Hand-over after the visit to the toy importer

The customer supplies supermarket chains and wants a caged flying ball for the autumn gift season: a child throws it, it holds itself up in the air, spins and glows, and is caught again. There is nothing to steer. They expect 500,000 a year. It sits at the cheap end of the shelf, prices are reopened every season, and broken toys come back at the importer's cost.

What they need:
- Size: no more than 105 mm in any direction, for a child's hand and the display box.
- Mass: under 35 g, so that a hit does little harm.
- Flight: 5 minutes on a charge. Recharged within 45 minutes.
- Electrical rating: 3.7 V and 6 W in steady flight, to match their safety file.
- Falls: 1.5 m onto a hard floor, any way up, and it still flies.
- Charging: they already buy a slim micro-USB lead with a grip of 10.6 x 6 mm, corners rounded to 1.5 mm. It must plug in without opening the toy.
- Use: indoors, age eight and up. It must start without a remote, and stop by itself when caught, knocked or blocked. It must also obey the stop key of the infrared remote they sell with other toys.
- Light: the whole ball should seem lit in a dim room, from all sides.
- Look: a bright metallic outside.
- Safety: EN 71, EN 62115 and ASTM F963. A child must not reach the battery without a tool, and a finger poked inside must not be injured.

Materials, processes and suppliers are ours to choose.

## Design

**What the brief asks of the structure**

A fall of 1.5 m at an estimated 31 g brings 0.031 x 9.81 x 1.5 = 0.456 J. If the cage gives 3 mm like a spring, the peak force is 2 x 0.456 / 0.003 = 304 N. About seven tenths of the mass is inside the cage, so some 210 N passes through the poles. In flight the lift is only 0.30 N, so landings size the structure and flight sizes the drive.

**1. One propeller, and a core that spins against it**

The cage stays still in the hand. Inside it a core turns freely between the poles, and one propeller turns the other way on the same line. Two opposed propellers would hold the core still, but need a second motor of 4.8 g and its driver, or a second gear train. Four rotors would also need attitude control. Both lose at this price.

The spin also solves the lighting: one strip of 15 lamps on the core sweeps the whole ball. Cell, board, motor and lamps all turn together, so no lead crosses a joint. Six vanes on the core brake its spin to about 3,400 rpm and add lift.

**2. A through axle, with the motor beside it**

A motor on the centre line would leave no room for a through axle, and its small bushes would take every landing. I run one spring steel axle, 1.5 x 90 mm, from pole to pole and put the motor 6.4 mm to the side. The cell stands opposite and balances it.

Gears of 10 and 22 teeth, module 0.4, join motor and propeller. Hovering needs about 2.3 mN m at the propeller. The motor gives 0.66 mN m per ampere, so 1.95 A yields 0.66 x 1.95 x 2.2 x 0.9 = 2.5 mN m and heats the winding by 1.95² x 0.36 = 1.4 W. Direct drive would need 2.3 / 0.66 = 3.5 A and make 4.4 W.

**3. The largest propeller that clears the core**

Ideal hover power is T^1.5 / √(2ρA). At the 35 g limit a 65 mm disc needs 2.3 W and a 45 mm one 3.3 W. I take 65 mm, which leaves about 2 mm to the balance pin's socket, the nearest thing that hangs from the vane rotor's rim. At full voltage the motor takes 2.2 A, so lift is estimated at 31 x 2.2 / 1.95 = 35 g, only 4 g over the ball's own weight.

**4. The landing path goes round the motor**

- On the lower pole: cage stem, carrier sleeve, gear hub, steel washer, rotor boss. The smallest contact, between sleeve and gear hub, has about 5.2 mm², so 210 N gives 40 MPa. Acetal yields at about 65 MPa, but moist PA6 at about 45, which is too close while the 3 mm of give is assumed. The give has to be worked out before release, and the sleeve's mouth narrowed if it is less.
- On the upper pole: cage stem, washer, and a column of the pod that stands 0.4 mm through the board, so the board is not hit. The stem's end is the weakest place: 4.0 mm across with a 2.2 mm bore mouth, 8.7 mm² and 24 MPa in PP, which yields at about 33 MPa. An end of 3.3 mm would have 4.7 mm² and take 45 MPa. The washer is 4 mm wide to bear the whole end, the column under it 3.9 mm, and the cover's hole of 5.1 mm clears the stem by 0.5 mm all round.
- From the side: the axle bends until the core meets the cage, 2.9 mm away at the nearest post.

The core has 0.25 mm of float at the top and 0.55 mm under the gear. The lower gap is larger because spin swings the strip's carrier outward and draws its sleeve up the axle.

**5. A cage split at the equator**

A split through the poles would halve both axle bores. An equatorial split keeps them whole and lets each half draw along the axis. PP bends rather than cracks, and is light. Meridian ribs are 1.2 mm wide and 1.4 mm deep.

Seven 1.2 x 5 mm screws close the band. Snaps would be cheaper to assemble, but a child could open them. PP takes paint badly, so the metallic coat needs flaming and a primer first.

**6. Charging and starting through the pole**

The upper pole has three windows, 7.1 mm from hub to ring. On nominal sizes they pass the importer's 6 mm grip by 0.1 mm; the full-size grip of the standard, 8.5 mm thick, does not fit. The socket stands upright below, and the child turns the core until it faces a window.

The button spins with the core, so it stays about 2 mm under the spokes and is pressed with a fingernail. A shake is the usual way to start.

**7. Materials and processes**

At 500,000 a year every plastic piece is injection moulded.

- Cage halves, vane rotor, pod, cover, button and propeller: PP. Walls of the core are mostly 0.75 to 1 mm. Natural PP is milky, which lets the infrared signal reach the board.
- Propeller gear: acetal, because it runs on steel and takes landings.
- Pinion: PA6, pressed on the 1 mm motor shaft. Its 0.95 mm bore is held to ±0.03 mm and gauged, since the press fit alone drives.
- Strip carrier: PA6, for a springy bow and a snap.
- Cell pads: die-cut foam.
- Board: two-layer FR4, 24.6 mm across.

The vanes do not overlap in plan, so the rotor needs only a two-plate tool. The pod has a waist and vents, and needs two side cores.

**8. Bought parts and leads**

Bought: brushed coreless motor 8.5 x 20 mm; 0.15 Ah pouch cell with protection and thermistor; populated light strip; micro-USB socket; switch; connectors; the board's other electronics, which are not drawn; axle; two washers; balance pin; eleven screws.

The pin, 0.23 g at 37 mm radius, balances strip and carrier. At 3,400 rpm it pulls outward with 0.00023 x 0.037 x 356² = 1.08 N, which its upright socket bears on the 2.8 mm that grip the pin, at 1.08 / (2.5 x 2.8) = 0.15 MPa on average.

Two motor leads and three cell leads rise through the pod's neck and lie there in three folds. The slack lets the plugs go in with the board held 25 mm above its tray. The controller limits the motor to 2.5 A and cuts it on a knock, a stall, a low cell or a plugged charger.

**Order of assembly**

1. Press the pinion on the motor and the propeller on its gear. Stick the pads on the cell.
2. Press balance pin, axle and motor into the vane rotor. Stand the cell in.
3. Draw the leads through the pod, set it on its key and drive two screws from below.
4. Plug in the leads, fold them into the neck and seat the board.
5. Slide washer and propeller up the greased axle, and snap in the strip carrier. Lay the strip and lock its tail.
6. Add upper washer, button and cover, and drive two screws. Check balance.
7. Set the core in the lower cage, lower the upper half on, and drive seven screws from below.

For service, the seven cage screws free the core. A cell change also means removing cover, board and pod, so it is a workshop job.

**Check against the brief**

Four changes are still missing from the model that follows: less mass, a larger cell, closer ribs and a metallic paint. It cannot be released before all of them are in.

- Size: met, 95 mm across and 93 mm high.
- Mass: 31 g estimated, to be weighed. The drawn pieces come to 30.3 g, and 0.7 g is allowed for leads, coat and the board's other electronics.
- Flight of 5 minutes: missed. With the lamps the cell gives 6.8 W / 3.7 V = 1.84 A, so 0.15 Ah lasts 4.9 minutes to empty, 3.9 with a fifth kept back. At this mass the cell must hold 1.84 x 5 / 60 / 0.8 = 0.192 Ah and a tenth over, 0.21 Ah, since the current is an estimate, and more for any added mass; its charging current must rise in step. The pod leaves only about 1 mm over the present cell, for its pad, so cup, pod and the balance with the motor have to be worked out again for a larger one.
- Recharge: to be tested. 0.15 Ah / 0.28 A = 32 minutes, plus the slow end of the charge.
- Rating: not met by estimate, and to be measured after the four changes. Hover takes 3.4 V x 1.95 A = 6.6 W plus 0.2 W for lamps. Its power grows as mass^1.5, so 6 W is reached at about 31 x (5.8 / 6.6)^(2/3) = 28.4 g. At least 2.6 g must go, and as much again as cell and ribs add. Where it can go has to be worked out; the cage halves with 8.4 g and the vane rotor with 5.2 g are the heaviest mouldings. A full-throttle climb takes about 8 W.
- Fall of 1.5 m: to be tested, once the cage's give is worked out and the sleeve's mouth settled. Side falls are the main doubt, as they may leave the axle bent. Its stress when the core meets the cage has to be worked out first, and axle or gap changed if it yields.
- Charging lead: to be tested. The grip passes with only about 0.1 mm to spare at the hub, which the play of the axle can use up, so the child must line it up. The fit must be recalculated with all tolerances, and the hub made smaller if no room is left.
- Start, stops and remote: to be tested.
- Light: to be tested. The lamps sweep the ball 3,400 / 60 = 57 times a second, but that it seems lit from all sides isn't shown.
- Metallic look: open. The model names only a red paint, so a bright metallic one must be specified; adhesion of the coat to be tested.
- Battery behind screws: met as drawn, with seven in the cage and two in the pod; that they hold after a fall is to be tested.
- Finger safety: not met; standards: to be tested. Cage openings reach 9 mm across their narrow side, so a small fingertip can enter. Thin, round-edged PP blades and the current limit only reduce the harm, so closer ribs must keep a child's test finger off the propeller and core. Their spacing has to be worked out; twice as many level ribs would leave about 4 mm but add some 2 g, which costs flight time and takes the drive further over its rating.
- Price: not costed. Eleven screws and the painted cage are the first places to look.
- Returns and autumn delivery: not shown. The life of motor and gears and the lead time of the tools are still to be established.

design.py (build123d, millimetres) builds the pieces and their assembly, and ends with product, the parts list, where each made piece names the folder of its shop programs. Its other words: bodies: what moves as one, the first standing still; joins: how the copies of a body hold; joints: a tree, each at 0 in the pose drawn; flexible: thin and springy; couples: gears, screws, belts and cables; cables: drawn only; order: each copy with the way it comes from, and how far; show: about six seconds of the product at work; yearly: how many are made in a year; spec: the ratings, loads, sizes and flows of such a product; drives: what moves each axis; balances: it walks, flies, swims or balances; tolerances: datums, sizes and fits that matter, by piece. Part 1 of 2:

FILE: design.py
"""Caged flying spinner ball: a lattice cage, a core that spins on a steel axle between its poles, and one geared propeller."""

import functools
from math import acos, cos, degrees, pi, radians, sin, sqrt, tan

from build123d import *


DRAFT, FINE_DRAFT = 1, 0.6
SLOPE, FINE_SLOPE = tan(radians(DRAFT)), tan(radians(FINE_DRAFT))
WALL, FLOOR = 0.75, 1  # of the core's mouldings
LEAD_IN = 0.3
STANDING = (Align.CENTER, Align.CENTER, Align.MIN)
HANGING = (Align.CENTER, Align.CENTER, Align.MAX)

# Heights of the pieces' origins over the floor
SEAM_Z = 46.5
COLLAR_Z = 4.3
PROPELLER_Z = 39.3
ROTOR_Z = 43
MOTOR_Z = 45
POD_Z = 57.5
BOARD_Z = 83
COVER_Z = 84.8

# Fasteners: pan-head tapping screws
SCREW_D, SCREW_LENGTH, SCREW_TIP, HEAD_D, HEAD_HIGH = 1.2, 5, 1, 2.3, 1
PILOT_D, SCREW_HOLE_D, COUNTERBORE_D = 0.95, 1.5, 2.5
BOSS_D, SOCKET_D, SCREW_FLOOR = 2.8, 4, 1
PILOT_DEPTH = SCREW_LENGTH - SCREW_FLOOR + 0.7

# The axle is fast in the core, runs in both poles of the cage and bears the propeller, all in silicone grease. It takes side knocks.
# A landing goes from the stem through the carrier's sleeve, the gear's hub and a washer into the rotor's boss, past the motor
# Where that boss grips it, the axle has a straight knurl, 0.15 over its size, which is drawn plain
AXLE_D, AXLE_LENGTH, AXLE_Z = 1.5, 90, 1.65
AXLE_PRESS_D, AXLE_SLIP_D, AXLE_RUN_D = AXLE_D - 0.02, AXLE_D + 0.1, AXLE_D + 0.2
WASHER_D, WASHER_BORE, WASHER_THICK = 4, 1.7, 0.3  # ISO 7089 M1.6
# The carrier's bow gives, so the core floats by both gaps together. Most of the room lies under the gear,
# since the spin swings the tab outward and the bow then draws the sleeve up the axle
END_FLOAT, GEAR_FLOAT = 0.25, 0.55

# Spur gears under the cup, from the motor beside the axle to the propeller
MODULE, PINION_TEETH, GEAR_TEETH, PRESSURE_ANGLE, SHIFT, BACKLASH = 0.4, 10, 22, 20, 0.3, 0.1
PINION_WIDE, PINION_PRESS_D, PINION_BORE_BAND, GEAR_WIDE, GEAR_LAND = 3, 0.95, 0.03, 1.8, 0.4
SPIGOT_D, SPIGOT_FLATS, SPIGOT_PRESS = 3.9, 3.3, 0.03
MOTOR_Y = MODULE * (PINION_TEETH + GEAR_TEETH) / 2

# Cage half: the seam is z = 0, the pole is up, and a wide column is centred on +x
BALL_R, RIB_DEPTH, RIB_WIDTH = 47.2, 1.4, 1.2
BAND_R, BAND_TOP_R, BAND_HIGH = 47.5, 47.3, 4.4
BAND_BORE_R, BAND_TOP_BORE_R = 46.37, 46.25
LIP_R, LIP_HIGH, LIP_PLAY = 46.9, 1.2, 0.05
SECTORS = 7  # each has a wide and a narrow column of cells
MERIDIAN_ANGLE = 13.6
# Knots of a meridian: latitude, and sway away from the wide column. Rungs leave them to either side in turn.
KNOTS = [(12.5, 0.1), (17, -0.3), (24.5, 0.45), (30, -0.65), (36.5, 0.6), (42.5, -0.8),
         (48.5, 0.75), (55, -0.85), (60, 0.7), (65.5, -0.9), (71.5, 0.75)]
NARROW_KNOTS, WIDE_KNOTS = KNOTS[0::2], KNOTS[1::2]
RUNG_R, RUNG_THICK, LOW_RUNG_HIGH, RUNG_HIGH, LOW_RUNGS_TO = 46.5, 1, 1.5, 1.2, 35
RING_R, RING_BORE_R, RING_Z, CROWN_THICK, CROWN_ROUND = 12.6, 11.4, 45.6, 1.25, 0.5
HUB_R, HUB_HOLE_D, SPOKES, SPOKE_WIDTH, SPOKE_ANGLE = 4.3, 1, 3, 2.3, -22
SPOKE_WEB_WIDE, SPOKE_WEB_DEEP, UPPER_WEB_R, HUB_FLOOR = 1.5, 1.4, 7, 0.8  # the upper webs end short of the button's path
UPPER_STEM_D, LOWER_STEM_D = 4.2, 4.2
POST_R, POST_ANGLE, POST_HIGH = 44.55, 14.8, 11
POST_WEB, KEY_PLAY = 2, 0.1
MOUTH_WIDE, MOUTH_Z = 1.9, 8  # a blunt end for the feather edge of each counterbore

# Vane rotor: the underside of its cup is z = 0
CUP_R, CUP_WALL, CUP_HIGH, CUP_CORNER, CUP_PARTING, CUP_DRAFT = 14.4, 0.8, 16, 2.5, 10.5, 1.2
RIM_R, RIM_WIDE, RIM_HIGH, RIM_Z = 39.4, 2.2, 2.2, 0.7
VANES, VANE_ANGLE = 6, 9
# Sections of a vane: station, trailing edge (across, height), leading edge (across, height), camber, thickness
# The vane thickens where it droops to the rim
VANE_ROWS = [(11.5, (-5.3, 7.1), (0.2, 14.9), 0.3, WALL), (18, (-6.6, 5.6), (0.8, 14.5), 0.5, WALL),
             (25, (-6.9, 4), (1.7, 13.3), 0.6, WALL), (31, (-6.2, 2.4), (2.8, 10.8), 0.5, 0.95),
             (35, (-5, 1.4), (3.9, 6.8), 0.3, 1.35), (38.1, (-3.1, 0.75), (4.4, 0.8), 0.1, 1.75)]
TRIM_HOLES, TRIM_HOLE_D = [(2.4, -20), (3.2, -28.5)], 2.4
CUP_VENT_WIDE, CUP_VENT_HIGH, CUP_VENT_ANGLE = 1.3, 4.2, 39
TAB_WIDE, TAB_THICK, TAB_LONG = 7, 4.4, 8.8
CHANNEL_WIDE, LIPS_GAP = 4, 2.6  # the light strip lies sunk in the tab, behind two lips
TONGUE_WIDE, TONGUE_THICK, TONGUE_TIP, TONGUE_LONG, TONGUE_PLAY, TONGUE_Y = 4.6, 1.2, 0.65, 6, 0.1, -36.8
BARB_WIDE, BARB_HIGH, LEDGE_Z, CATCH_PLAY = 1.4, 0.45, 4.3, 0.2
AXLE_BOSS_D, AXLE_BOSS_HIGH, THRUST_LAND = 3.8, 9, 0.3
MOTOR_SEAT_DEEP, PINION_HOLE_D, SEAT_LAND, SEAT_PRESS, GUIDE_PLAY = 6, 5.8, 2.8, 0.06, 0.2
CRUSH_RIBS, CRUSH_RIB_D, CRUSH_RIB_LONG, CRUSH = 6, 1.2, 4, 0.2
POD_SCREW_X, TOWER_HIGH, POD_KEY_WIDE = 9.3, 19, 1
PARTITION_Y, RIB_ROOT = -1.4, 1.3
CELL_Y, CELL_RIB_X, CELL_RIB_HIGH, CELL_PLAY = -6.6, 3, 14, 0.2  # the cell balances the motor
# The weight balances the light strip and its carrier, in force and in couple
# It has a straight knurl, 0.2 over its size, which is drawn plain
WEIGHT_D, WEIGHT_LENGTH, WEIGHT_R, WEIGHT_ANGLE, WEIGHT_Z = 2.5, 6, 37, 90, -9.5

# Pod: the edge of its skirt is z = 0
POD_R, POD_HIGH, POD_CORNER = 13.5, 11, 1.5
NECK_WIDE, NECK_DEEP, NECK_CORNER = 12.2, 23, 4
CEILING, POCKET_WIDE, POCKET_DEEP = 10.05, 9.9, 20.7  # the neck holds the leads' slack
TRAY_R, TRAY_Z, TRAY_CORNER, SEAM_GAP = 13.3, 80.6 - POD_Z, 1.2, 0.1
VENTS = [(9.6, 7.6, 1.8, 3.6, 0.85), (-6.8, 7.6, 1.5, 3, 0.3)]  # x, z, wide, high, corner
EDGE_VENT_X, EDGE_VENT_Z, EDGE_VENT_WIDE = 3.6, 6.9, 2
MOTOR_VENT_X, MOTOR_VENT_Z, MOTOR_VENT_WIDE, MOTOR_VENT_HIGH = 2.2, 4, 1.6, 3.6
JAW_REACH, JAW_LAP, JAW_PLAY, STOP_LAP = 8, 3, 0.1, 1
COLUMN_D, COLUMN_PROUD, CELL_STOP_Y, CELL_STOP_HIGH, BOARD_RESTS = 4.5, 0.4, -7.7, 3, 3

# Cover: the edge of its skirt is z = 0
COVER_HIGH, COVER_CORNER, STEM_HOLE_D = 2.45, 1.2, 5.1
STRIP_PINCH = 0.05
# Socket and button lie under the windows of the pole. A window takes the slim lead that is sold with the ball
# (grip 10.6 x 6, corners R 1.5), or any lead with a long tip of 8 mm
USB_R, USB_ANGLE, BUTTON_AT = 7.4, -140, (0, 7.9)
BUTTON_D, BUTTON_FLANGE_D, BUTTON_PROUD, BUTTON_PLAY, BUTTON_GUIDE = 3.2, 4.6, 1.9, 0.35, 1.4
BUTTON_TRAVEL = 0.2  # the switch makes at about 0.13

# Propeller: the top of its hub is z = 0
BLADES, BLADE_ANGLE = 3, -138
BLADE_ROWS = [(1, (-1.3, -2.7), (1.1, -4.3), 0.1, 0.9), (7, (-4, -2), (2.6, -4.8), 0.4, 0.8),
              (13, (-5.6, -1.5), (3.6, -4.9), 0.6, WALL), (20, (-6, -1.3), (4.6, -4.3), 0.6, WALL),
              (27, (-4.6, -1), (4.4, -3.2), 0.4, WALL), (32.5, (-1.2, -0.7), (3.4, -1.8), 0.2, WALL)]
SPINNER_D, SPINNER_HIGH = 5.7, 6.4

# Light strip and its carrier. Bends: radius and turn, from the board outward, down, and in to the collar.
STRIP_WIDE, STRIP_THICK, STRIP_TAIL_R, STRIP_TAIL = 3.3, 0.2, 9.5, 3.9
UPPER_BENDS = [(3, 40), (71, 34), (12, 16)]
LOWER_BENDS = [(3, 48), (195, 12)]
LAMPS, LAMP_PITCH, FIRST_LAMP = "RGBRGBRGRBGRBGR", 6.5, 8.3  # colours from the top
LAMP_LONG, LAMP_WIDE, LAMP_HIGH = 2, 1.25, 0.7  # size 0805
BOW_WIDE, BOW_THICK, COLLAR_D, COLLAR_HIGH = 3.7, 0.75, 6.8, 3
COLLAR_RECESS, SLEEVE_D, SLEEVE_FLANGE_D = 1.9, 3.7, 5

# Bought units and the board
MOTOR_D, MOTOR_LENGTH, SHAFT_D, SHAFT_OUT = 8.5, 20, 1, 5.5  # coreless motor 8520
CELL_THICK, CELL_WIDE, CELL_LONG, CELL_GUARD = 7, 16, 20, 2.5  # pouch 701620, and the protection board on its end
PAD_THICK, PAD_LONG, PAD_WIDE, PAD_CORNER = 1.5, 13, 4, 1
BOARD_R, BOARD_BORE_D, BOARD_THICK, BOARD_SCREW_X = 12.3, 4.3, 0.8, 9.8
USB_WIDE, USB_THICK, USB_HIGH, USB_MOUTH = 7.5, 2.5, 4.9, (6.9, 1.85)  # USB Micro-B receptacle
SWITCH_LONG, SWITCH_WIDE, SWITCH_HIGH, PLUNGER_D, PLUNGER_HIGH = 3.9, 2.9, 1.15, 1.8, 0.35
MOTOR_SOCKET_AT, CELL_SOCKET_AT = (4.8, 4), (5.4, -4.5)
WAY_PITCH, SOCKET_LONG, SOCKET_HIGH, PLUG_GRIP, LEAD_D = 1.2, 4.5, 1.55, 0.03, 0.6  # Molex Pico-EZmate, leads of 28 AWG
FPC_Y, FPC_WIDE, FPC_DEEP, FPC_HIGH, FPC_SLOT_Z, FPC_TAIL_WIDE = -9.8, 4, 3, 0.9, 0.35, 2.5  # Hirose FH19C, 4 ways at 0.5

BOARD_TOP = BOARD_Z + BOARD_THICK
COLUMN_TOP = BOARD_TOP + COLUMN_PROUD
STRIP_Z = BOARD_TOP + FPC_SLOT_Z
CELL_Z = ROTOR_Z + FLOOR
CELL_TOP = CELL_Z + CELL_LONG + CELL_GUARD
GEAR_TOP = ROTOR_Z - THRUST_LAND - WASHER_THICK
GEAR_BOTTOM = PROPELLER_Z - SPINNER_HIGH - GEAR_LAND
TAB_Y = -(RIM_R + 0.05 - TAB_THICK / 2)


def polar(radius, angle):
    return radius * cos(radians(angle)), radius * sin(radians(angle))


def pair(x):
    return Locations((x, 0), (-x, 0))


def around(count, *shapes, start=0):
    """A circular pattern of solids about z."""
    return [shape.rotate(Axis.Z, start + k * 360 / count, transform=True) for k in range(count) for shape in shapes]


def drafted(d, z0, z1, slope=SLOPE):
    """A round post or core pin, d across at z0, that narrows by the draft toward z1."""
    way = 1 if z1 > z0 else -1
    plane = Plane(origin=(0, 0, z0), z_dir=(0, 0, way))
    return Solid.make_cone(d / 2, d / 2 - abs(z1 - z0) * slope, abs(z1 - z0), plane)


def bore(d, z0, z1, land=2.7):
    """A bore from its mouth at z0 to z1, with a lead-in. The last stretch is straight, the rest has draft."""
    way, deep = (1 if z1 > z0 else -1), abs(z1 - z0)
    r = d / 2 + max(deep - land - LEAD_IN, 0) * SLOPE
    knee = [(d / 2, z1 - way * land)] if 0 < land < deep - LEAD_IN - 0.1 else []
    return turned((0, z0), (r + 0.6 * LEAD_IN, z0), (r, z0 + way * LEAD_IN), *knee, (d / 2, z1), (0, z1))


def press_seat(d, z0, z1):
    """A drafted guide from its mouth at z0, and a straight press fit for a part d across that stops at z1."""
    way, grip_r, guide_r = (1 if z1 > z0 else -1), (d - SEAT_PRESS) / 2, d / 2 + GUIDE_PLAY
    return turned((0, z1), (grip_r, z1), (grip_r, z1 - way * SEAT_LAND), (guide_r, z1 - way * (SEAT_LAND + 2 * LEAD_IN)),
                  (guide_r + abs(z1 - z0) * SLOPE, z0), (0, z0))


def turned(*corners):
    """A body of revolution about z. A corner is (r, z) or (r, z, fillet radius)."""
    with BuildPart() as body:
        with BuildSketch(Plane.XZ) as section:
            Polygon(*[corner[:2] for corner in corners], align=None)
            for r, z, radius in (corner for corner in corners if len(corner) == 3):
                fillet(section.vertices().sort_by_distance((r, z))[0], radius)
        revolve()
    return body.part


def camber_line(row):
    """Three points on the middle line of a vane's or blade's section."""
    _, first, last, camber, _ = row
    first, last = Vector(first), Vector(last)
    return first, (first + last) / 2 + (last - first).normalized().rotate(Axis.Z, 90) * camber, last


def aerofoil(rows):
    """A cambered plate with round edges, along +x."""
    with BuildPart() as plate:
        for row in rows:
            with BuildSketch(Plane.YZ.offset(row[0])):
                SlotArc(Edge.make_three_point_arc(*camber_line(row)), row[-1])
        loft()
    return plate.part


# ---------------------------------------------------------------- cage

def knot_r(latitude):
    return (BALL_R - 0.1) * cos(radians(latitude))


def meridian_line():
    """The plan of a meridian that runs along +x: (x, sway) from the band to the pole ring."""
    return [(BAND_R + 1, 0), *[(knot_r(latitude), sway) for latitude, sway in KNOTS], (RING_BORE_R + 0.5, 0.1)]


def meridian(hand, gusset):
    """A zigzag rib, drafted toward the pole. With a gusset it also backs a screw post."""
    inner_r, foot = BALL_R - RIB_DEPTH, LIP_HIGH + 1
    with BuildPart() as rib:
        with BuildSketch():
            edges = [(x, hand * y, RIB_WIDTH / 2 + sqrt(max(BALL_R**2 - x**2, 0)) * FINE_SLOPE) for x, y in meridian_line()]
            Polygon(*[(x, y - half) for x, y, half in edges], *[(x, y + half) for x, y, half in edges[::-1]], align=None)
        extrude(amount=BALL_R)
        draft(rib.faces().filter_by(lambda face: abs(face.normal_at().Y) > 0.5), Plane.XY, FINE_DRAFT)
        with BuildSketch(Plane.XZ.rotated((0, 0, -MERIDIAN_ANGLE))):
            Circle(BALL_R)
            Circle(inner_r, mode=Mode.SUBTRACT)
            if gusset:
                back = POST_R - BOSS_D / 2 - 0.8
                Polygon((back + 0.55, POST_HIGH - 0.5), (inner_r - 0.5, POST_HIGH - 0.5), (back, sqrt(inner_r**2 - back**2) + 1), align=None)
            with Locations((RING_BORE_R, foot)):
                Rectangle(BALL_R, BALL_R, align=Align.MIN, mode=Mode.INTERSECT)
            with Locations((LIP_R - 0.2, 0)):
                Rectangle(1, LIP_HIGH + 1.5, align=Align.MIN, mode=Mode.SUBTRACT)
        revolve(revolution_arc=2 * MERIDIAN_ANGLE, mode=Mode.INTERSECT)
    return rib.part.rotate(Axis.Z, hand * MERIDIAN_ANGLE)


def rung(latitude, sway, wide):
    """A level rib across one column, from knot to knot."""
    knot = MERIDIAN_ANGLE + degrees(sway / knot_r(latitude))
    half = (knot if wide else 180 / SECTORS - knot) + degrees(0.2 / knot_r(latitude))
    with BuildPart() as rib:
        with BuildSketch(Plane.XZ), Locations(polar(RUNG_R, latitude)):
            SlotOverall(LOW_RUNG_HIGH if latitude < LOW_RUNGS_TO else RUNG_HIGH, RUNG_THICK, rotation=90)
        revolve(revolution_arc=2 * half)
    return rib.part.rotate(Axis.Z, (0 if wide else 180 / SECTORS) - half)


def spoke_web(end):
    """Stiffens a spoke against the push and pull of the charging plug. It runs out at the radius end."""
    under = SEAM_Z - CROWN_THICK
    with BuildPart() as web:
        with BuildSketch(Plane.XY.offset(under + 0.3)):
            Rectangle(RING_R, SPOKE_WEB_WIDE, align=(Align.MIN, Align.CENTER))
        extrude(amount=-2 * SPOKE_WEB_DEEP, taper=3)
        run_out = under - 0.3 * (end - HUB_R) / (RING_BORE_R - HUB_R)
        add(turned((AXLE_D, under + 0.3), (AXLE_D, under - SPOKE_WEB_DEEP), (HUB_R, under - SPOKE_WEB_DEEP), (end, run_out),
                   (end, under + 0.3)), mode=Mode.INTERSECT)
    return web.part


def crown():
    """The pole ring with its spokes and hub."""
    with BuildPart() as pole:
        with BuildSketch(Plane.XZ):
            with BuildLine():
                top = RadiusArc((HUB_R - 1, SEAM_Z), (RING_R, RING_Z), BALL_R)
                under = RadiusArc((HUB_R - 1, SEAM_Z - CROWN_THICK), (RING_R, RING_Z - CROWN_THICK), BALL_R)
                Line(top @ 1, under @ 1)
                Polyline(top @ 0, (0, SEAM_Z), (0, SEAM_Z - CROWN_THICK), under @ 0)
            make_face()
        revolve()
        with BuildSketch(Plane.XY.offset(SEAM_Z + 1)) as windows:
            Circle(RING_BORE_R)
            Circle(HUB_R, mode=Mode.SUBTRACT)
            with PolarLocations(RING_R / 2, SPOKES, SPOKE_ANGLE):
                Rectangle(RING_R, SPOKE_WIDTH, mode=Mode.SUBTRACT)
            fillet(windows.vertices(), 0.8)
        extrude(amount=-5, mode=Mode.SUBTRACT)
        flanks = pole.faces(Select.LAST).filter_by(lambda face: abs(face.normal_at().Z) < 0.01)
        fillet([flank.edges().sort_by(Axis.Z)[-1] for flank in flanks], CROWN_ROUND)
    return pole.part


@functools.cache
def lattice():
    """What both halves share: band, rungs and pole."""
    with BuildPart() as half:
        add(turned((BAND_BORE_R, 0), (BAND_R, 0, 0.15), (BAND_TOP_R, BAND_HIGH, 0.5), (BAND_TOP_BORE_R, BAND_HIGH)))
        add(crown())
        add(around(SECTORS, *[rung(*knot, wide=knot in WIDE_KNOTS) for knot in KNOTS]))
    return half.part


def pivot_bore(end):
    """The axle's bore in a stem whose thrust face is at z = end. A floor with a small hole keeps the axle in."""
    r, floor = HUB_HOLE_D / 2, SEAM_Z - HUB_FLOOR
    return [bore(AXLE_RUN_D, end, floor), turned((0, floor), (r, floor), (r, SEAM_Z - LEAD_IN), (r + LEAD_IN, SEAM_Z), (0, SEAM_Z))]


def pilot_post():
    """A post of the upper half, with the web that ties it to the band."""
    with BuildPart() as post:
        for z, reach in ((0, BAND_BORE_R + 0.2 - POST_R), (POST_HIGH - 0.5, BOSS_D / 2 + 0.1)):
            with BuildSketch(Plane.XY.offset(z)):
                Rectangle(reach, POST_WEB + 2 * FINE_SLOPE * z, align=(Align.MIN, Align.CENTER))
        loft(ruled=True)
        add(drafted(BOSS_D + 0.1, POST_HIGH, 0))
    return post.part


def make_upper_cage():
    stem_end = COLUMN_TOP + WASHER_THICK + END_FLOAT - SEAM_Z
    with BuildPart() as cage:
        add(lattice())
        add(around(SECTORS, meridian(1, gusset=False), meridian(-1, gusset=True)))
        with PolarLocations(POST_R, SECTORS, -POST_ANGLE):
            add(pilot_post())
            add(bore(PILOT_D, 0, PILOT_DEPTH), mode=Mode.SUBTRACT)
        # Rebate for the lower half's lip
        add(turned((BAND_BORE_R - 0.15, 0), (LIP_R + LIP_PLAY + 0.05, 0), (LIP_R + LIP_PLAY, LIP_HIGH + 0.1),
                   (BAND_BORE_R - 0.1, LIP_HIGH + 0.1)), mode=Mode.SUBTRACT)
        # A key at each post enters a gap in that lip, and sets the pilots over the screws
        with PolarLocations(LIP_R + 0.2, SECTORS, -POST_ANGLE):
            Box(1.2, POST_WEB + KEY_PLAY, LIP_HIGH + LEAD_IN, align=(Align.MAX, Align.CENTER, Align.MIN))
        add([drafted(UPPER_STEM_D, SEAM_Z - 0.5, stem_end, FINE_SLOPE), *around(SPOKES, spoke_web(UPPER_WEB_R), start=SPOKE_ANGLE)])
        add(pivot_bore(stem_end), mode=Mode.SUBTRACT)
    return cage.part


def screw_post():
    """A post of the lower half. It is thickest where the tool parts, and runs out in the ball's surface."""
    with BuildPart() as post:
        with Locations((POST_R, 0)):
            add([drafted(SOCKET_D + 0.3, POST_HIGH, end) for end in (0, BALL_R / 2)])
        Sphere(BALL_R + 0.05, rotation=(0, 0, 180), mode=Mode.INTERSECT)
    return post.part


def post_mouth(grow=0):
    """The notch that ends a counterbore's outer wall while it is still thick enough to fill."""
    half, floor = MOUTH_WIDE / 2 + grow, MOUTH_Z - grow
    wide = half + POST_HIGH * SLOPE
    with BuildPart() as notch:
        with BuildSketch(Plane.YZ.offset(POST_R)) as outline:
            Polygon((-half, floor), (half, floor), (wide, floor + POST_HIGH), (-wide, floor + POST_HIGH), align=None)
            fillet(outline.vertices().group_by(Axis.Y)[0], half - 0.1)
        extrude(amount=SOCKET_D)
    return notch.part


def lip_gap():
    """Takes a key of the upper half. Its flanks lead the key in."""
    half = POST_WEB / 2 + KEY_PLAY
    with BuildPart() as gap:
        with BuildSketch(Plane.YZ.offset(POST_R)):
            Polygon((half, 0), (-half, 0), (-half - LEAD_IN, -2 * LIP_HIGH / 3), (-half - 3 * LEAD_IN, -LIP_HIGH),
                    (half + 3 * LEAD_IN, -LIP_HIGH), (half + LEAD_IN, -2 * LIP_HIGH / 3), align=None)
        extrude(amount=SOCKET_D)
    return gap.part


def make_lower_cage():
    stem_end = SEAM_Z - COLLAR_Z - COLLAR_RECESS
    with BuildPart() as cage:
        add(lattice())
        add(around(SECTORS, meridian(1, gusset=False), meridian(-1, gusset=False)))
        add(around(SECTORS, screw_post(), start=POST_ANGLE))
        with PolarLocations(POST_R, SECTORS, POST_ANGLE):
            add(drafted(COUNTERBORE_D + 2 * FINE_SLOPE * (BALL_R / 2 - SCREW_FLOOR), BALL_R / 2, SCREW_FLOOR, FINE_SLOPE), mode=Mode.SUBTRACT)
            Cylinder(SCREW_HOLE_D / 2, SCREW_FLOOR, align=STANDING, mode=Mode.SUBTRACT)
        add(around(SECTORS, post_mouth(), start=POST_ANGLE), mode=Mode.SUBTRACT)
        # Lip
        add(turned((BAND_BORE_R, 0), (BAND_BORE_R + 0.06, -LIP_HIGH), (LIP_R - 0.17, -LIP_HIGH),
                   (LIP_R - 0.04, LEAD_IN - LIP_HIGH), (LIP_R, 0)))
        add(around(SECTORS, lip_gap(), start=POST_ANGLE), mode=Mode.SUBTRACT)
        add([drafted(LOWER_STEM_D, SEAM_Z - 0.5, stem_end, FINE_SLOPE), *around(SPOKES, spoke_web(RING_BORE_R - 0.3), start=SPOKE_ANGLE)])
        add(pivot_bore(stem_end), mode=Mode.SUBTRACT)
    return cage.part


# ---------------------------------------------------------------- core

def catch_window():
    """Opens the tab's outer wall behind the strip from the barb's ledge upward, so that a pin can push the barb back."""
    y, z, top = TONGUE_Y - TONGUE_THICK / 2, LEDGE_Z - TAB_LONG, RIM_Z + RIM_HIGH
    with BuildPart() as window:
        with BuildSketch(Plane.XY.offset(z)), Locations((0, y)):
            Rectangle(BARB_WIDE + 0.4, TAB_THICK - TONGUE_THICK, align=(Align.CENTER, Align.MAX))
        extrude(amount=top - z, taper=-3.5)
    return window.part


def channel_y():
    """The floor of the tab's channel, just behind the light strip."""
    return strip_line().bounding_box().min.Y + 0.05


def strip_lips():
    """A dovetail through the rim. The strip is pressed in past its lips, which hold it against the spin."""
    y, wide, gap = channel_y(), CHANNEL_WIDE / 2 - 0.1, LIPS_GAP / 2
    with BuildPart() as dovetail:
        with BuildSketch(Plane.XY.offset(RIM_Z - RIM_HIGH / 2)):
            half = [(wide, y), (wide, y - 2 * STRIP_THICK), (gap, y - 4 * STRIP_THICK), (gap, y - TAB_THICK / 2)]
            Polygon(*half[::-1], *[(-x, y) for x, y in half], align=None)
        extrude(amount=2 * RIM_HIGH)
    return dovetail.part


def motor_seat():
    """About the motor's axis. Only its crush ribs grip the can, and the pinion passes through its floor."""
    seat_z, guide_r = MOTOR_Z - ROTOR_Z, MOTOR_D / 2 + GUIDE_PLAY
    top, rib_top = seat_z + MOTOR_SEAT_DEEP, seat_z + CRUSH_RIB_LONG
    with BuildPart() as seat:
        add(turned((guide_r - 0.1, FLOOR / 2), (guide_r + WALL + 0.35, FLOOR / 2), (guide_r + WALL + 0.15, top), (guide_r + 0.15, top),
                   (guide_r, seat_z), (PINION_HOLE_D / 2, seat_z), (PINION_HOLE_D / 2, seat_z - FLOOR), (guide_r - 0.15, seat_z - FLOOR)))
        with PolarLocations((MOTOR_D - CRUSH + CRUSH_RIB_D) / 2, CRUSH_RIBS, 30):
            add(turned((0, seat_z), (CRUSH_RIB_D / 2, seat_z), (CRUSH_RIB_D / 2, seat_z + SEAT_LAND), (CRUSH_RIB_D / 2 - 0.1, rib_top), (0, rib_top + 1)))
    return seat.part


def cup_ribs():
    """The cell's pocket, the webs of the towers and the key that sets the pod, trimmed to the cup's wall."""
    root, outward = Plane.XY.offset(FLOOR / 2), (Align.MIN, Align.CENTER)
    with BuildPart() as ribs:
        with BuildSketch(root):
            with Locations((CELL_RIB_X, CELL_Y - CELL_THICK / 2), (-CELL_RIB_X, CELL_Y - CELL_THICK / 2)):
                Rectangle(RIB_ROOT, CUP_R, align=(Align.CENTER, Align.MAX))
            for x, y in ((CELL_WIDE / 2 + CELL_PLAY, CELL_Y), (POD_SCREW_X, 0)):
                with Locations((0, y)), PolarLocations(x, 2):
                    Rectangle(CUP_R, RIB_ROOT, align=outward)
        extrude(amount=CELL_RIB_HIGH - FLOOR / 2, taper=FINE_DRAFT)
        with BuildSketch(root), Locations((0, MOTOR_Y + MOTOR_D / 2 + WALL + 0.1)):
            Rectangle(POD_KEY_WIDE + 2 * FINE_SLOPE * CUP_HIGH, CUP_R, align=(Align.CENTER, Align.MIN))
        extrude(amount=CUP_HIGH - LEAD_IN - FLOOR / 2, taper=FINE_DRAFT)
        add(turned((0, 0), (CUP_R - 2, 0), (CUP_R - CUP_WALL / 2, CUP_CORNER), (CUP_R - CUP_WALL / 2, CUP_HIGH), (0, CUP_HIGH)), mode=Mode.INTERSECT)
    return ribs.part


def make_vane_rotor():
    with BuildPart() as rotor:
        add(around(VANES, aerofoil(VANE_ROWS), start=VANE_ANGLE - 90))
        # Two holes lighten the vane behind the light strip
        with Locations(*TRIM_HOLES):
            Cylinder(TRIM_HOLE_D / 2, CUP_HIGH, align=STANDING, mode=Mode.SUBTRACT)
        # Cup
        lean = tan(radians(CUP_DRAFT))
        waist = CUP_R + (CUP_HIGH - CUP_PARTING) * lean
        add(turned((0, 0), (waist - CUP_PARTING * lean, 0, CUP_CORNER), (waist, CUP_PARTING), (CUP_R, CUP_HIGH), (0, CUP_HIGH)))
        add(turned((0, FLOOR), (CUP_R - CUP_WALL - CUP_HIGH * SLOPE, FLOOR, CUP_CORNER - WALL), (CUP_R - CUP_WALL, CUP_HIGH),
                   (0, CUP_HIGH)), mode=Mode.SUBTRACT)
        with BuildSketch(), PolarLocations(CUP_R, VANES, CUP_VENT_ANGLE - 90):
            Rectangle(2 * CUP_CORNER + 0.6, CUP_VENT_WIDE)
        extrude(amount=CUP_VENT_HIGH, taper=1, mode=Mode.SUBTRACT)
        # Rim
        with BuildSketch(Plane.XZ), Locations((RIM_R - RIM_WIDE / 2, RIM_Z)):
            RectangleRounded(RIM_WIDE, RIM_HIGH, 0.6)
        revolve()
        # The motor stands beside the axle
        with Locations((0, MOTOR_Y)):
            Cylinder(MOTOR_D / 2 + GUIDE_PLAY + 0.1, FLOOR, align=STANDING, mode=Mode.SUBTRACT)
            add(motor_seat())
        # A partition keeps the motor's heat from the cell. With the towers it is the beam that bears the axle's boss
        with BuildSketch(Plane.XY.offset(FLOOR / 2)), Locations((0, PARTITION_Y)):
            Rectangle(2 * POD_SCREW_X, RIB_ROOT)
        extrude(amount=TOWER_HIGH - 2, taper=FINE_DRAFT)
        add([*cup_ribs().solids(), drafted(AXLE_BOSS_D, 0, AXLE_BOSS_HIGH), drafted(AXLE_BOSS_D, 0, -THRUST_LAND)])
        add(turned((0, -THRUST_LAND), (AXLE_PRESS_D / 2, -THRUST_LAND), (AXLE_PRESS_D / 2, SEAT_LAND - THRUST_LAND),
                   (AXLE_RUN_D / 2, AXLE_BOSS_HIGH), (0, AXLE_BOSS_HIGH)), mode=Mode.SUBTRACT)
        # Towers for the pod's screws
        with pair(POD_SCREW_X):
            add(drafted(SOCKET_D + 2 * SLOPE * TOWER_HIGH, 0, TOWER_HIGH))
            add(drafted(COUNTERBORE_D + 2 * SLOPE * TOWER_HIGH, 0, TOWER_HIGH - SCREW_FLOOR), mode=Mode.SUBTRACT)
            Cylinder(SCREW_HOLE_D / 2, TOWER_HIGH, align=STANDING, mode=Mode.SUBTRACT)
        # Tab with the socket for the strip carrier
        with BuildSketch(Plane.XY.offset(RIM_Z + 0.2)), Locations((0, TAB_Y)):
            RectangleRounded(TAB_WIDE, TAB_THICK, 0.5)
        extrude(amount=-(TAB_LONG + RIM_Z + 0.2), taper=FINE_DRAFT)
        # A wedge fills the gap between the tab and the vane over it
        for y, rise in ((TAB_Y + TAB_THICK / 2, 2.2), (TAB_Y - 0.4, 0.5)):
            with BuildSketch(Plane.XZ.offset(-y)), Locations((0, RIM_Z + 0.2)):
                Polygon((-TAB_WIDE / 3, 0), (TAB_WIDE / 2, 0), (TAB_WIDE / 2, rise), align=None)
        loft(ruled=True)
        with BuildSketch(Plane.XY.offset(RIM_Z - RIM_HIGH / 2)), Locations((0, channel_y())):
            Rectangle(CHANNEL_WIDE, TAB_THICK, align=(Align.CENTER, Align.MAX))
        extrude(amount=-TAB_LONG, taper=-FINE_DRAFT, mode=Mode.SUBTRACT)
        with BuildSketch(Plane.XY.offset(-TAB_LONG)), Locations((0, TONGUE_Y)):
            Rectangle(TONGUE_WIDE + 2 * TONGUE_PLAY, TONGUE_THICK + 2 * TONGUE_PLAY)
        extrude(amount=TONGUE_LONG + 0.5, taper=FINE_DRAFT, mode=Mode.SUBTRACT)
        add([catch_window(), strip_lips()], mode=Mode.SUBTRACT)
        # Socket for the balance weight
        with Locations(polar(WEIGHT_R, WEIGHT_ANGLE)):
            top, r = RIM_Z + RIM_HIGH / 2 + 0.1, WEIGHT_D / 2 + GUIDE_PLAY + WALL
            add(turned((0, WEIGHT_Z - WALL), (r, WEIGHT_Z - WALL, 0.6), (r + 0.25, RIM_Z), (r + 0.23, top), (0, top)))
            add(press_seat(WEIGHT_D, top + RIM_HIGH, WEIGHT_Z), mode=Mode.SUBTRACT)
    return rotor.part


def pod_room():
    """The hollow under the pod's shoulder."""
    return turned((0, 0), (POD_R - WALL, 0), (POD_R - WALL - FINE_SLOPE * CEILING, CEILING, POD_CORNER - WALL), (0, CEILING))


def tray_room():
    """The hollow in which the board lies."""
    top = COVER_Z - SEAM_GAP - POD_Z
    return turned((0, TRAY_Z + WALL), (TRAY_R - WALL - 0.05, TRAY_Z + WALL, TRAY_CORNER - WALL), (TRAY_R - WALL, top), (0, top))


def neck_room():
    """The hollow of the neck, from the shoulder's underside up into the tray."""
    with BuildPart() as pocket:
        for z in (CEILING, TRAY_Z + 1):
            grow = SLOPE * (z - CEILING)
            with BuildSketch(Plane.XY.offset(z)):
                RectangleRounded(POCKET_WIDE + 2 * grow, POCKET_DEEP + 2 * grow, NECK_CORNER - 1 + grow)
        loft(ruled=True)
    return pocket.part


def motor_jaws():
    # Three stepped ribs under the shoulder centre the motor's rear end and keep it in its seat
    end = MOTOR_Z + MOTOR_LENGTH - POD_Z
    with BuildPart() as jaws:
        with BuildSketch(Plane.XY.offset(CEILING)), Locations((0, MOTOR_Y)), PolarLocations(MOTOR_D / 2 - STOP_LAP, 3, angular_range=270):
            Rectangle(JAW_REACH - MOTOR_D / 2 + STOP_LAP, FLOOR + 0.1, align=(Align.MIN, Align.CENTER))
        extrude(amount=end - JAW_LAP - CEILING, taper=DRAFT)
        with Locations((0, MOTOR_Y)):
            add(bore(MOTOR_D + JAW_PLAY, end - JAW_LAP, end + 2 * JAW_PLAY, land=0), mode=Mode.SUBTRACT)
        Cylinder(POD_R - WALL / 2, CEILING, align=STANDING, mode=Mode.INTERSECT)
    return jaws.part


def make_pod():
    tray_top, board_seat, column_top = COVER_Z - SEAM_GAP - POD_Z, BOARD_Z - POD_Z, COLUMN_TOP - POD_Z
    boss_end, pilot_end = ROTOR_Z + TOWER_HIGH - POD_Z, board_seat - PILOT_DEPTH + BOARD_THICK
    with BuildPart() as pod:
        add(turned((0, 0), (POD_R - 0.15, 0), (POD_R, LEAD_IN), (POD_R, POD_HIGH - 0.2, POD_CORNER), (0, POD_HIGH + 0.3)))
        add(pod_room(), mode=Mode.SUBTRACT)
        # Air enters by these vents and leaves by those of the cup, drawn by the propeller under it
        for way in (1, -1):
            for x, z, wide, high, corner in VENTS:
                with BuildSketch(Plane.XZ), Locations((way * x, z)):
                    RectangleRounded(wide, high, corner)
                extrude(amount=way * POD_R, mode=Mode.SUBTRACT)
            with Locations((way * EDGE_VENT_X, -way * POD_R, EDGE_VENT_Z)):
                Box(EDGE_VENT_WIDE, 2 * POD_R - NECK_DEEP, POD_HIGH, align=STANDING, mode=Mode.SUBTRACT)
        with BuildSketch(Plane.XZ):
            with Locations((0, MOTOR_VENT_Z)), pair(MOTOR_VENT_X):
                SlotOverall(MOTOR_VENT_HIGH, MOTOR_VENT_WIDE, rotation=90)
            # Notch for the cup's key
            half, deep = POD_KEY_WIDE / 2 + KEY_PLAY, ROTOR_Z + CUP_HIGH - POD_Z
            side = [(half + LEAD_IN, 0), (half, 2 * LEAD_IN), (half, deep)]
            Polygon(*side, *[(-x, z) for x, z in side[::-1]], align=None)
        extrude(amount=-POD_R, mode=Mode.SUBTRACT)
        # Neck, crowned on its flanks for the side cores
        for z in (CEILING + 0.3, TRAY_Z + 0.3):
            less = SLOPE * (TRAY_Z - z)
            x, y = NECK_WIDE / 2 - less, NECK_DEEP / 2 - less
            with BuildSketch(Plane.XY.offset(z)) as section:
                Polygon((x, 0), (x - 0.2, y), (0.2 - x, y), (-x, 0), (0.2 - x, -y), (x - 0.2, -y), align=None)
                fillet([v for v in section.vertices() if abs(v.Y) > 1], NECK_CORNER - less)
        loft(ruled=True)
        # Tray for the board, with a notch for the light strip
        add(turned((0, TRAY_Z - 0.4), (TRAY_R, TRAY_Z, TRAY_CORNER), (TRAY_R, tray_top), (0, tray_top)))
        add([tray_room(), neck_room()], mode=Mode.SUBTRACT)
        with Locations((0, -TRAY_R, STRIP_Z - POD_Z)):
            Box(STRIP_WIDE + 0.4, 3, 2, align=STANDING, mode=Mode.SUBTRACT)
        with pair(BOARD_SCREW_X):
            add(drafted(BOSS_D + 0.1, pilot_end - WALL, board_seat))
            add(bore(PILOT_D, board_seat, pilot_end, land=2), mode=Mode.SUBTRACT)
        # Rests bear the board's edge, one of them against the push of the charging plug
        with BuildSketch(Plane.XY.offset(board_seat)), PolarLocations(BOARD_R - 0.3, BOARD_RESTS, USB_ANGLE):
            Rectangle(1.7, FLOOR)
        extrude(amount=TRAY_Z + WALL - 0.2 - board_seat, taper=-2)
        # A wall across the neck bears the column round the axle. It stands through the board and takes a fall on the upper pole
        for y, high in ((0, TRAY_Z - CEILING), (CELL_STOP_Y, CELL_STOP_HIGH)):
            with BuildSketch(Plane.XY.offset(CEILING)), Locations((0, y)):
                Rectangle(POCKET_WIDE + 0.9, FLOOR + 0.1)
            extrude(amount=high, taper=FINE_DRAFT)
        add(drafted(COLUMN_D, CEILING, column_top))
        add(bore(AXLE_SLIP_D, CEILING, column_top), mode=Mode.SUBTRACT)
        add(motor_jaws().solids())
        with pair(POD_SCREW_X):
            add(drafted(BOSS_D + 0.1, POD_HIGH - 0.4, boss_end))
            add(bore(PILOT_D, boss_end, boss_end + PILOT_DEPTH), mode=Mode.SUBTRACT)
    return pod.part


def cover_room():
    """The hollow under the cover."""
    roof = COVER_HIGH - WALL
    return turned((0, 0), (TRAY_R - WALL, 0), (TRAY_R - WALL - 0.03, roof, COVER_CORNER - WALL), (0, roof))


def make_board_cover():
    foot = BOARD_TOP - COVER_Z
    with BuildPart() as cover:
        add(turned((0, 0), (TRAY_R, 0), (TRAY_R - 0.03, COVER_HIGH, COVER_CORNER), (0, COVER_HIGH)))
        add(cover_room(), mode=Mode.SUBTRACT)
        # Four lugs centre it in the tray
        with BuildSketch(Plane.XZ):
            outer, inner = TRAY_R - WALL - 0.08, TRAY_R - 2 * WALL - 0.1
            Polygon((inner, COVER_HIGH - 0.4), (inner + 0.05, foot + 0.2), (outer - 0.2, foot + 0.2), (outer, foot + 0.5),
                    (outer, 0.1), (outer + 0.2, 0.1), (outer, COVER_HIGH - 0.6), align=None)
        add(around(4, revolve(revolution_arc=14, mode=Mode.PRIVATE), start=38))
        # A tongue pinches the light strip in the tray's notch, so that its socket takes no pull
        with BuildSketch():
            Circle(TRAY_R)
            Circle(TRAY_R - WALL, mode=Mode.SUBTRACT)
            Rectangle(STRIP_WIDE, TRAY_R + 1, align=(Align.CENTER, Align.MAX), mode=Mode.INTERSECT)
        extrude(amount=STRIP_Z + STRIP_THICK - STRIP_PINCH - COVER_Z)
        with Locations(BUTTON_AT):
            add(drafted(BUTTON_D + 2 * WALL + 0.3, COVER_HIGH, COVER_HIGH + BUTTON_GUIDE))
        # Screw wells, which clamp the board
        with pair(BOARD_SCREW_X):
            add(drafted(SOCKET_D, COVER_HIGH - 0.3, foot))
            add(drafted(COUNTERBORE_D + 0.05, COVER_HIGH, foot + SCREW_FLOOR), mode=Mode.SUBTRACT)
            Cylinder(SCREW_HOLE_D / 2, 2 * COVER_HIGH, mode=Mode.SUBTRACT)
        with BuildSketch(Plane.XY.offset(COVER_HIGH - WALL)):
            Circle(STEM_HOLE_D / 2)
            with PolarLocations(USB_R, 1, USB_ANGLE):
                RectangleRounded(USB_THICK + 0.6, USB_WIDE + 0.6, 0.6)
            with Locations(BUTTON_AT):
                Circle(BUTTON_D / 2 + 0.12)
        extrude(amount=WALL + BUTTON_GUIDE, mode=Mode.SUBTRACT)
    return cover.part


def make_button():
    # Stands on the switch's plunger, clear of the spokes as it spins, and is pressed with a fingernail; its flange keeps it in
    under_cover = COVER_Z + COVER_HIGH - WALL - BOARD_TOP - SWITCH_HIGH - PLUNGER_HIGH
    with BuildPart() as button:
        add(drafted(BUTTON_FLANGE_D, 0, under_cover - BUTTON_PLAY))
        add(drafted(BUTTON_D, 0, under_cover + WALL + BUTTON_PROUD, FINE_SLOPE))
        fillet(button.edges().sort_by(Axis.Z)[-1], 1)
    return button.part


def spur_outline(teeth, shift, backlash=0):
    """Involute teeth, one of them on +x."""
    pitch_r, angle = MODULE * teeth / 2, radians(PRESSURE_ANGLE)
    base_r, root_r, tip_r = pitch_r * cos(angle), pitch_r + (shift - 1.25) * MODULE, pitch_r + (shift + 1) * MODULE
    thick = MODULE * (pi / 2 + 2 * shift * tan(angle)) - backlash
    flank = []
    for step in range(5):
        r = base_r + (tip_r - base_r) * step / 4
        roll = acos(base_r / r)
        flank.append((r, degrees(thick / (2 * pitch_r) + tan(angle) - angle - tan(roll) + roll)))
    with BuildSketch() as outline:
        with BuildLine():
            for middle in (k * 360 / teeth for k in range(teeth)):
                rise, fall = (Spline([polar(r, middle + way * half) for r, half in flank]) for way in (-1, 1))
                RadiusArc(rise @ 1, fall @ 1, -tip_r)
                gap = polar(root_r, middle + flank[0][1]), polar(root_r, middle + 360 / teeth - flank[0][1])
                Line(fall @ 0, gap[0])
                RadiusArc(*gap, -root_r)
                Line(gap[1], polar(base_r, middle + 360 / teeth - flank[0][1]))
        make_face()
        fillet([v for v in outline.vertices() if abs(Vector(v).length - root_r) < 0.001], 0.2 * MODULE)
    return outline.sketch


def spigot(less=0):
    """The section of the gear's spigot. Its two flats drive the propeller."""
    with BuildSketch() as section:
        Circle((SPIGOT_D - less) / 2)
        Rectangle(2 * SPIGOT_D, SPIGOT_FLATS - less, mode=Mode.INTERSECT)
    return section.sketch


def make_pinion():
    with BuildPart() as pinion:
        extrude(spur_outline(PINION_TEETH, SHIFT), amount=PINION_WIDE)
        add(bore(PINION_PRESS_D, PINION_WIDE, 0), mode=Mode.SUBTRACT)
    return pinion.part


def make_propeller_gear():
    # Its shoulder, which the propeller is pressed against, is z = 0. The hub turns on the axle
    top, bottom = GEAR_TOP - PROPELLER_Z, GEAR_BOTTOM - PROPELLER_Z
    with BuildPart() as gear:
        extrude(spigot(), amount=-SPINNER_HIGH)
        loft([Plane.XY.offset(-SPINNER_HIGH) * spigot(), Plane.XY.offset(bottom) * spigot(less=LEAD_IN)], ruled=True)
        Cylinder(SPINNER_D / 2 - LEAD_IN, top - GEAR_LAND, align=STANDING)
        Cylinder(WASHER_D / 2, top, align=STANDING)
        extrude(Plane.XY.offset(top - GEAR_LAND) * spur_outline(GEAR_TEETH, -SHIFT, BACKLASH), amount=-GEAR_WIDE)
        add(bore(AXLE_SLIP_D, top, bottom, land=top - bottom), mode=Mode.SUBTRACT)
    return gear.part


def make_propeller():
    with BuildPart() as propeller:
        add(around(BLADES, aerofoil(BLADE_ROWS)))
        add(turned((0, 0), (SPINNER_D / 2 - 0.1, 0), (SPINNER_D / 2, -SPINNER_HIGH), (0, -SPINNER_HIGH)))
        extrude(spigot(less=SPIGOT_PRESS), amount=-SPINNER_HIGH, mode=Mode.SUBTRACT)
    return propeller.part


@functools.cache
def strip_line():
    """The back of the light strip, from its tail in the board's socket to the collar: (y, z) with the rotor's underside at z = 0."""
    with BuildLine() as line:
        last = Line((-STRIP_TAIL_R, STRIP_Z - ROTOR_Z), (-STRIP_TAIL_R - STRIP_TAIL, STRIP_Z - ROTOR_Z))
        for radius, turn in UPPER_BENDS:
            last = JernArc(last @ 1, last % 1, radius, turn)
        last = Line(last @ 1, ((last @ 1).X, -TAB_LONG - 1))
        for radius, turn in LOWER_BENDS:
            last = JernArc(last @ 1, last % 1, radius, turn)
    return Plane.YZ * Wire(line.edges())


def across(path, at):
    """A plane square to the strip's line: x across the strip, y toward its back."""
    return Plane(path @ at, x_dir=(-1, 0, 0), z_dir=path % at)


def make_strip_carrier():
    """A bow behind the lower half of the strip. It passes outside the propeller to a collar and sleeve on the axle."""
    path = Wire(strip_line().edges()[-len(LOWER_BENDS):])
    collar, top, catch = COLLAR_Z - ROTOR_Z, GEAR_BOTTOM - GEAR_FLOAT - ROTOR_Z, LEDGE_Z + CATCH_PLAY
    thrust, shoulder = collar + COLLAR_RECESS, collar + COLLAR_HIGH
    with BuildPart() as carrier:
        with BuildSketch(across(path, 0)):
            Rectangle(BOW_WIDE, BOW_THICK, align=(Align.CENTER, Align.MIN))
        sweep(path=path)
        # Shoulder, and the tongue that snaps into the rotor's tab
        with BuildSketch(Plane.XY.offset(-TAB_LONG)), Locations((0, (path @ 0).Y)):
            Rectangle(TONGUE_WIDE, TAB_THICK - 1.5, align=(Align.CENTER, Align.MIN))
        extrude(amount=-1)
        with BuildSketch(Plane.YZ), Locations((TONGUE_Y - TONGUE_THICK / 2, -TAB_LONG)):
            Polygon((0, 0), (TONGUE_THICK, 0), (TONGUE_THICK, 1), (TONGUE_TIP, TONGUE_LONG), (0, TONGUE_LONG), align=None)
        extrude(amount=TONGUE_WIDE / 2, both=True)
        chamfer(carrier.faces().sort_by(Axis.Z)[-1].edges().filter_by(Axis.Y), LEAD_IN)
        with BuildSketch(Plane.YZ), Locations((TONGUE_Y - TONGUE_THICK / 2, catch - TAB_LONG)):
            Polygon((0, 0), (0, TONGUE_LONG - catch), (-BARB_HIGH, 0.4), (-BARB_HIGH, 0), align=None)
        extrude(amount=BARB_WIDE / 2, both=True)
        # Collar over the cage's stem, and the sleeve that the core stands on. Its flange keeps the propeller on
        add(turned((0, collar), (COLLAR_D / 2, collar), (COLLAR_D / 2, shoulder, 0.5), (SLEEVE_D / 2, shoulder + 0.5), (SLEEVE_D / 2, top - 1.5),
                   (SLEEVE_FLANGE_D / 2, top - WALL), (SLEEVE_FLANGE_D / 2, top), (0, top)))
        with BuildSketch(across(path, 1)):
            Rectangle(BOW_WIDE, BOW_THICK, align=(Align.CENTER, Align.MIN))
        extrude(amount=-(path @ 1).Y - COLLAR_D / 4)
        add([drafted(LOWER_STEM_D + 0.8, collar, thrust), *[bore(AXLE_SLIP_D, end, (thrust + top) / 2) for end in (thrust, top)]], mode=Mode.SUBTRACT)
    return carrier.part


def make_board():
    with BuildPart() as board:
        with BuildSketch():
            Circle(BOARD_R)
            Circle(BOARD_BORE_D / 2, mode=Mode.SUBTRACT)
            with pair(BOARD_SCREW_X):
                Circle(SCREW_HOLE_D / 2, mode=Mode.SUBTRACT)
        extrude(amount=BOARD_THICK)
    return board.part


def make_cell_pad():
    # Two lie on the partition, press the cell against the cup's ribs and give as it swells; the third holds it down
    with BuildPart() as pad:
        with BuildSketch():
            RectangleRounded(PAD_LONG, PAD_WIDE, PAD_CORNER)
        extrude(amount=PAD_THICK)
    return pad.part


# ---------------------------------------------------------------- bought parts

def make_light_strip():
    with BuildPart() as strip:
        with BuildSketch(across(strip_line(), 0)):
            Rectangle(STRIP_WIDE, STRIP_THICK, align=(Align.CENTER, Align.MAX))
        sweep(path=strip_line())
        # The tail is cut to the socket's width
        with Locations((0, FPC_Y, STRIP_Z - ROTOR_Z)), pair((FPC_TAIL_WIDE + STRIP_WIDE) / 2):
            Box(STRIP_WIDE, FPC_DEEP + 1, 1, mode=Mode.SUBTRACT)
    return strip.part


def make_lamp():
    with BuildPart() as lamp:
        Box(LAMP_WIDE, LAMP_HIGH, LAMP_LONG, align=(Align.CENTER, Align.MAX, Align.CENTER))
    return lamp.part


def lamp_places(colour):
    """Where the lamps of one colour sit on the strip."""
    path = strip_line()
    return [Pos(0, 0, ROTOR_Z) * across(path, (FIRST_LAMP + k * LAMP_PITCH) / path.length).location * Pos(0, -STRIP_THICK)
            for k, letter in enumerate(LAMPS) if letter == colour]


def make_motor_case():
    with BuildPart() as case:
        Cylinder(MOTOR_D / 2, MOTOR_LENGTH, align=STANDING)
        chamfer(case.edges().filter_by(GeomType.CIRCLE), LEAD_IN)
        Cylinder(1.5, 0.6, align=HANGING)
        Cylinder(SHAFT_D / 2 + 0.02, 2 * MOTOR_LENGTH - 4, mode=Mode.SUBTRACT)
    return case.part


def make_motor_shaft():
    with BuildPart() as shaft:
        with Locations((0, 0, -SHAFT_OUT)):
            Cylinder(SHAFT_D / 2, SHAFT_OUT + MOTOR_LENGTH - 2.1, align=STANDING)
        chamfer(shaft.edges().sort_by(Axis.Z)[0], 0.1)
    return shaft.part


def make_cell():
    with BuildPart() as cell:
        with BuildSketch():
            RectangleRounded(CELL_WIDE, CELL_THICK, 1.5)
        extrude(amount=CELL_LONG + CELL_GUARD)
        fillet(cell.edges().filter_by(Plane.XY), 0.5)
    return cell.part


def make_usb_socket():
    with BuildPart() as socket:
        for (wide, thick), z, mode in (((USB_WIDE, USB_THICK), 0, Mode.ADD), (USB_MOUTH, USB_HIGH - 3.5, Mode.SUBTRACT)):
            with BuildSketch(Plane.XY.offset(z)) as outline:
                Rectangle(wide, thick)
                chamfer(outline.vertices().group_by(Axis.Y)[0], 0.75)
            extrude(amount=USB_HIGH - z, mode=mode)
        with Locations((0, 0.35)):
            Box(5, 0.6, USB_HIGH - 0.8, align=STANDING)
    return socket.part


def make_switch():
    with BuildPart() as switch:
        Box(SWITCH_LONG, SWITCH_WIDE, SWITCH_HIGH, align=STANDING)
        with Locations((0, 0, SWITCH_HIGH)):
            Cylinder(PLUNGER_D / 2 + 0.03, 0.6 + BUTTON_TRAVEL, align=HANGING, mode=Mode.SUBTRACT)
    return switch.part


def make_plunger():
    with BuildPart() as plunger:
        with Locations((0, 0, SWITCH_HIGH - 0.6)):
            Cylinder(PLUNGER_D / 2, 0.6 + PLUNGER_HIGH, align=STANDING)
    return plunger.part

def make_socket(ways):
    """A Pico-EZmate header, hanging under the board; the leads leave toward -y."""
    with BuildPart() as socket:
        Box(ways * WAY_PITCH + 1.8, SOCKET_LONG, SOCKET_HIGH, align=HANGING)
        add(make_plug(ways, less=PLUG_GRIP), mode=Mode.SUBTRACT)
        with Locations((0, -SOCKET_LONG / 2, -0.45)), GridLocations(WAY_PITCH, 0, ways, 1):
            Box(LEAD_D + 0.1, 1, SOCKET_HIGH, align=HANGING, mode=Mode.SUBTRACT)
    return socket.part


def make_plug(ways, less=0):
    with BuildPart() as plug:
        with BuildSketch(Plane.XY.offset(-0.2)) as outline:
            Rectangle(ways * WAY_PITCH + 0.8 - less, SOCKET_LONG - 0.8 - less)
            chamfer(outline.vertices().group_by(Axis.Y)[-1], 0.5)
        extrude(amount=0.2 - SOCKET_HIGH)
    return plug.part


def make_strip_socket():
    """The strip's tail goes in from -y, and the flap on top shuts on it."""
    with BuildPart() as socket:
        Box(FPC_WIDE, FPC_DEEP, FPC_HIGH, align=STANDING)
        with Locations((0, -STRIP_TAIL_R - FPC_Y, FPC_SLOT_Z)):
            Box(FPC_TAIL_WIDE - PLUG_GRIP, FPC_DEEP, STRIP_THICK - PLUG_GRIP, align=(Align.CENTER, Align.MAX, Align.MIN), mode=Mode.SUBTRACT)
    return socket.part


def make_screw():
    with BuildPart() as screw:
        add(turned((0, -SCREW_LENGTH), (0.1, -SCREW_LENGTH), (SCREW_D / 2, SCREW_TIP - SCREW_LENGTH), (SCREW_D / 2, 0),
                   (HEAD_D / 2, 0), (HEAD_D / 2, HEAD_HIGH, 0.4), (0, HEAD_HIGH)))
        with Locations((0, 0, HEAD_HIGH)), PolarLocations(0, 2, angular_range=180):
            Box(1.3, 0.3, 0.5, align=HANGING, mode=Mode.SUBTRACT)
    return screw.part


def make_pin(d, length):
    with BuildPart() as pin:
        Cylinder(d / 2, length, align=STANDING)
        chamfer(pin.edges().filter_by(GeomType.CIRCLE), d / 10)
    return pin.part


def make_washer():
    with BuildPart() as washer:
        Cylinder(WASHER_D / 2, WASHER_THICK, align=STANDING)
        Cylinder(WASHER_BORE / 2, WASHER_THICK, align=STANDING, mode=Mode.SUBTRACT)
    return washer.part
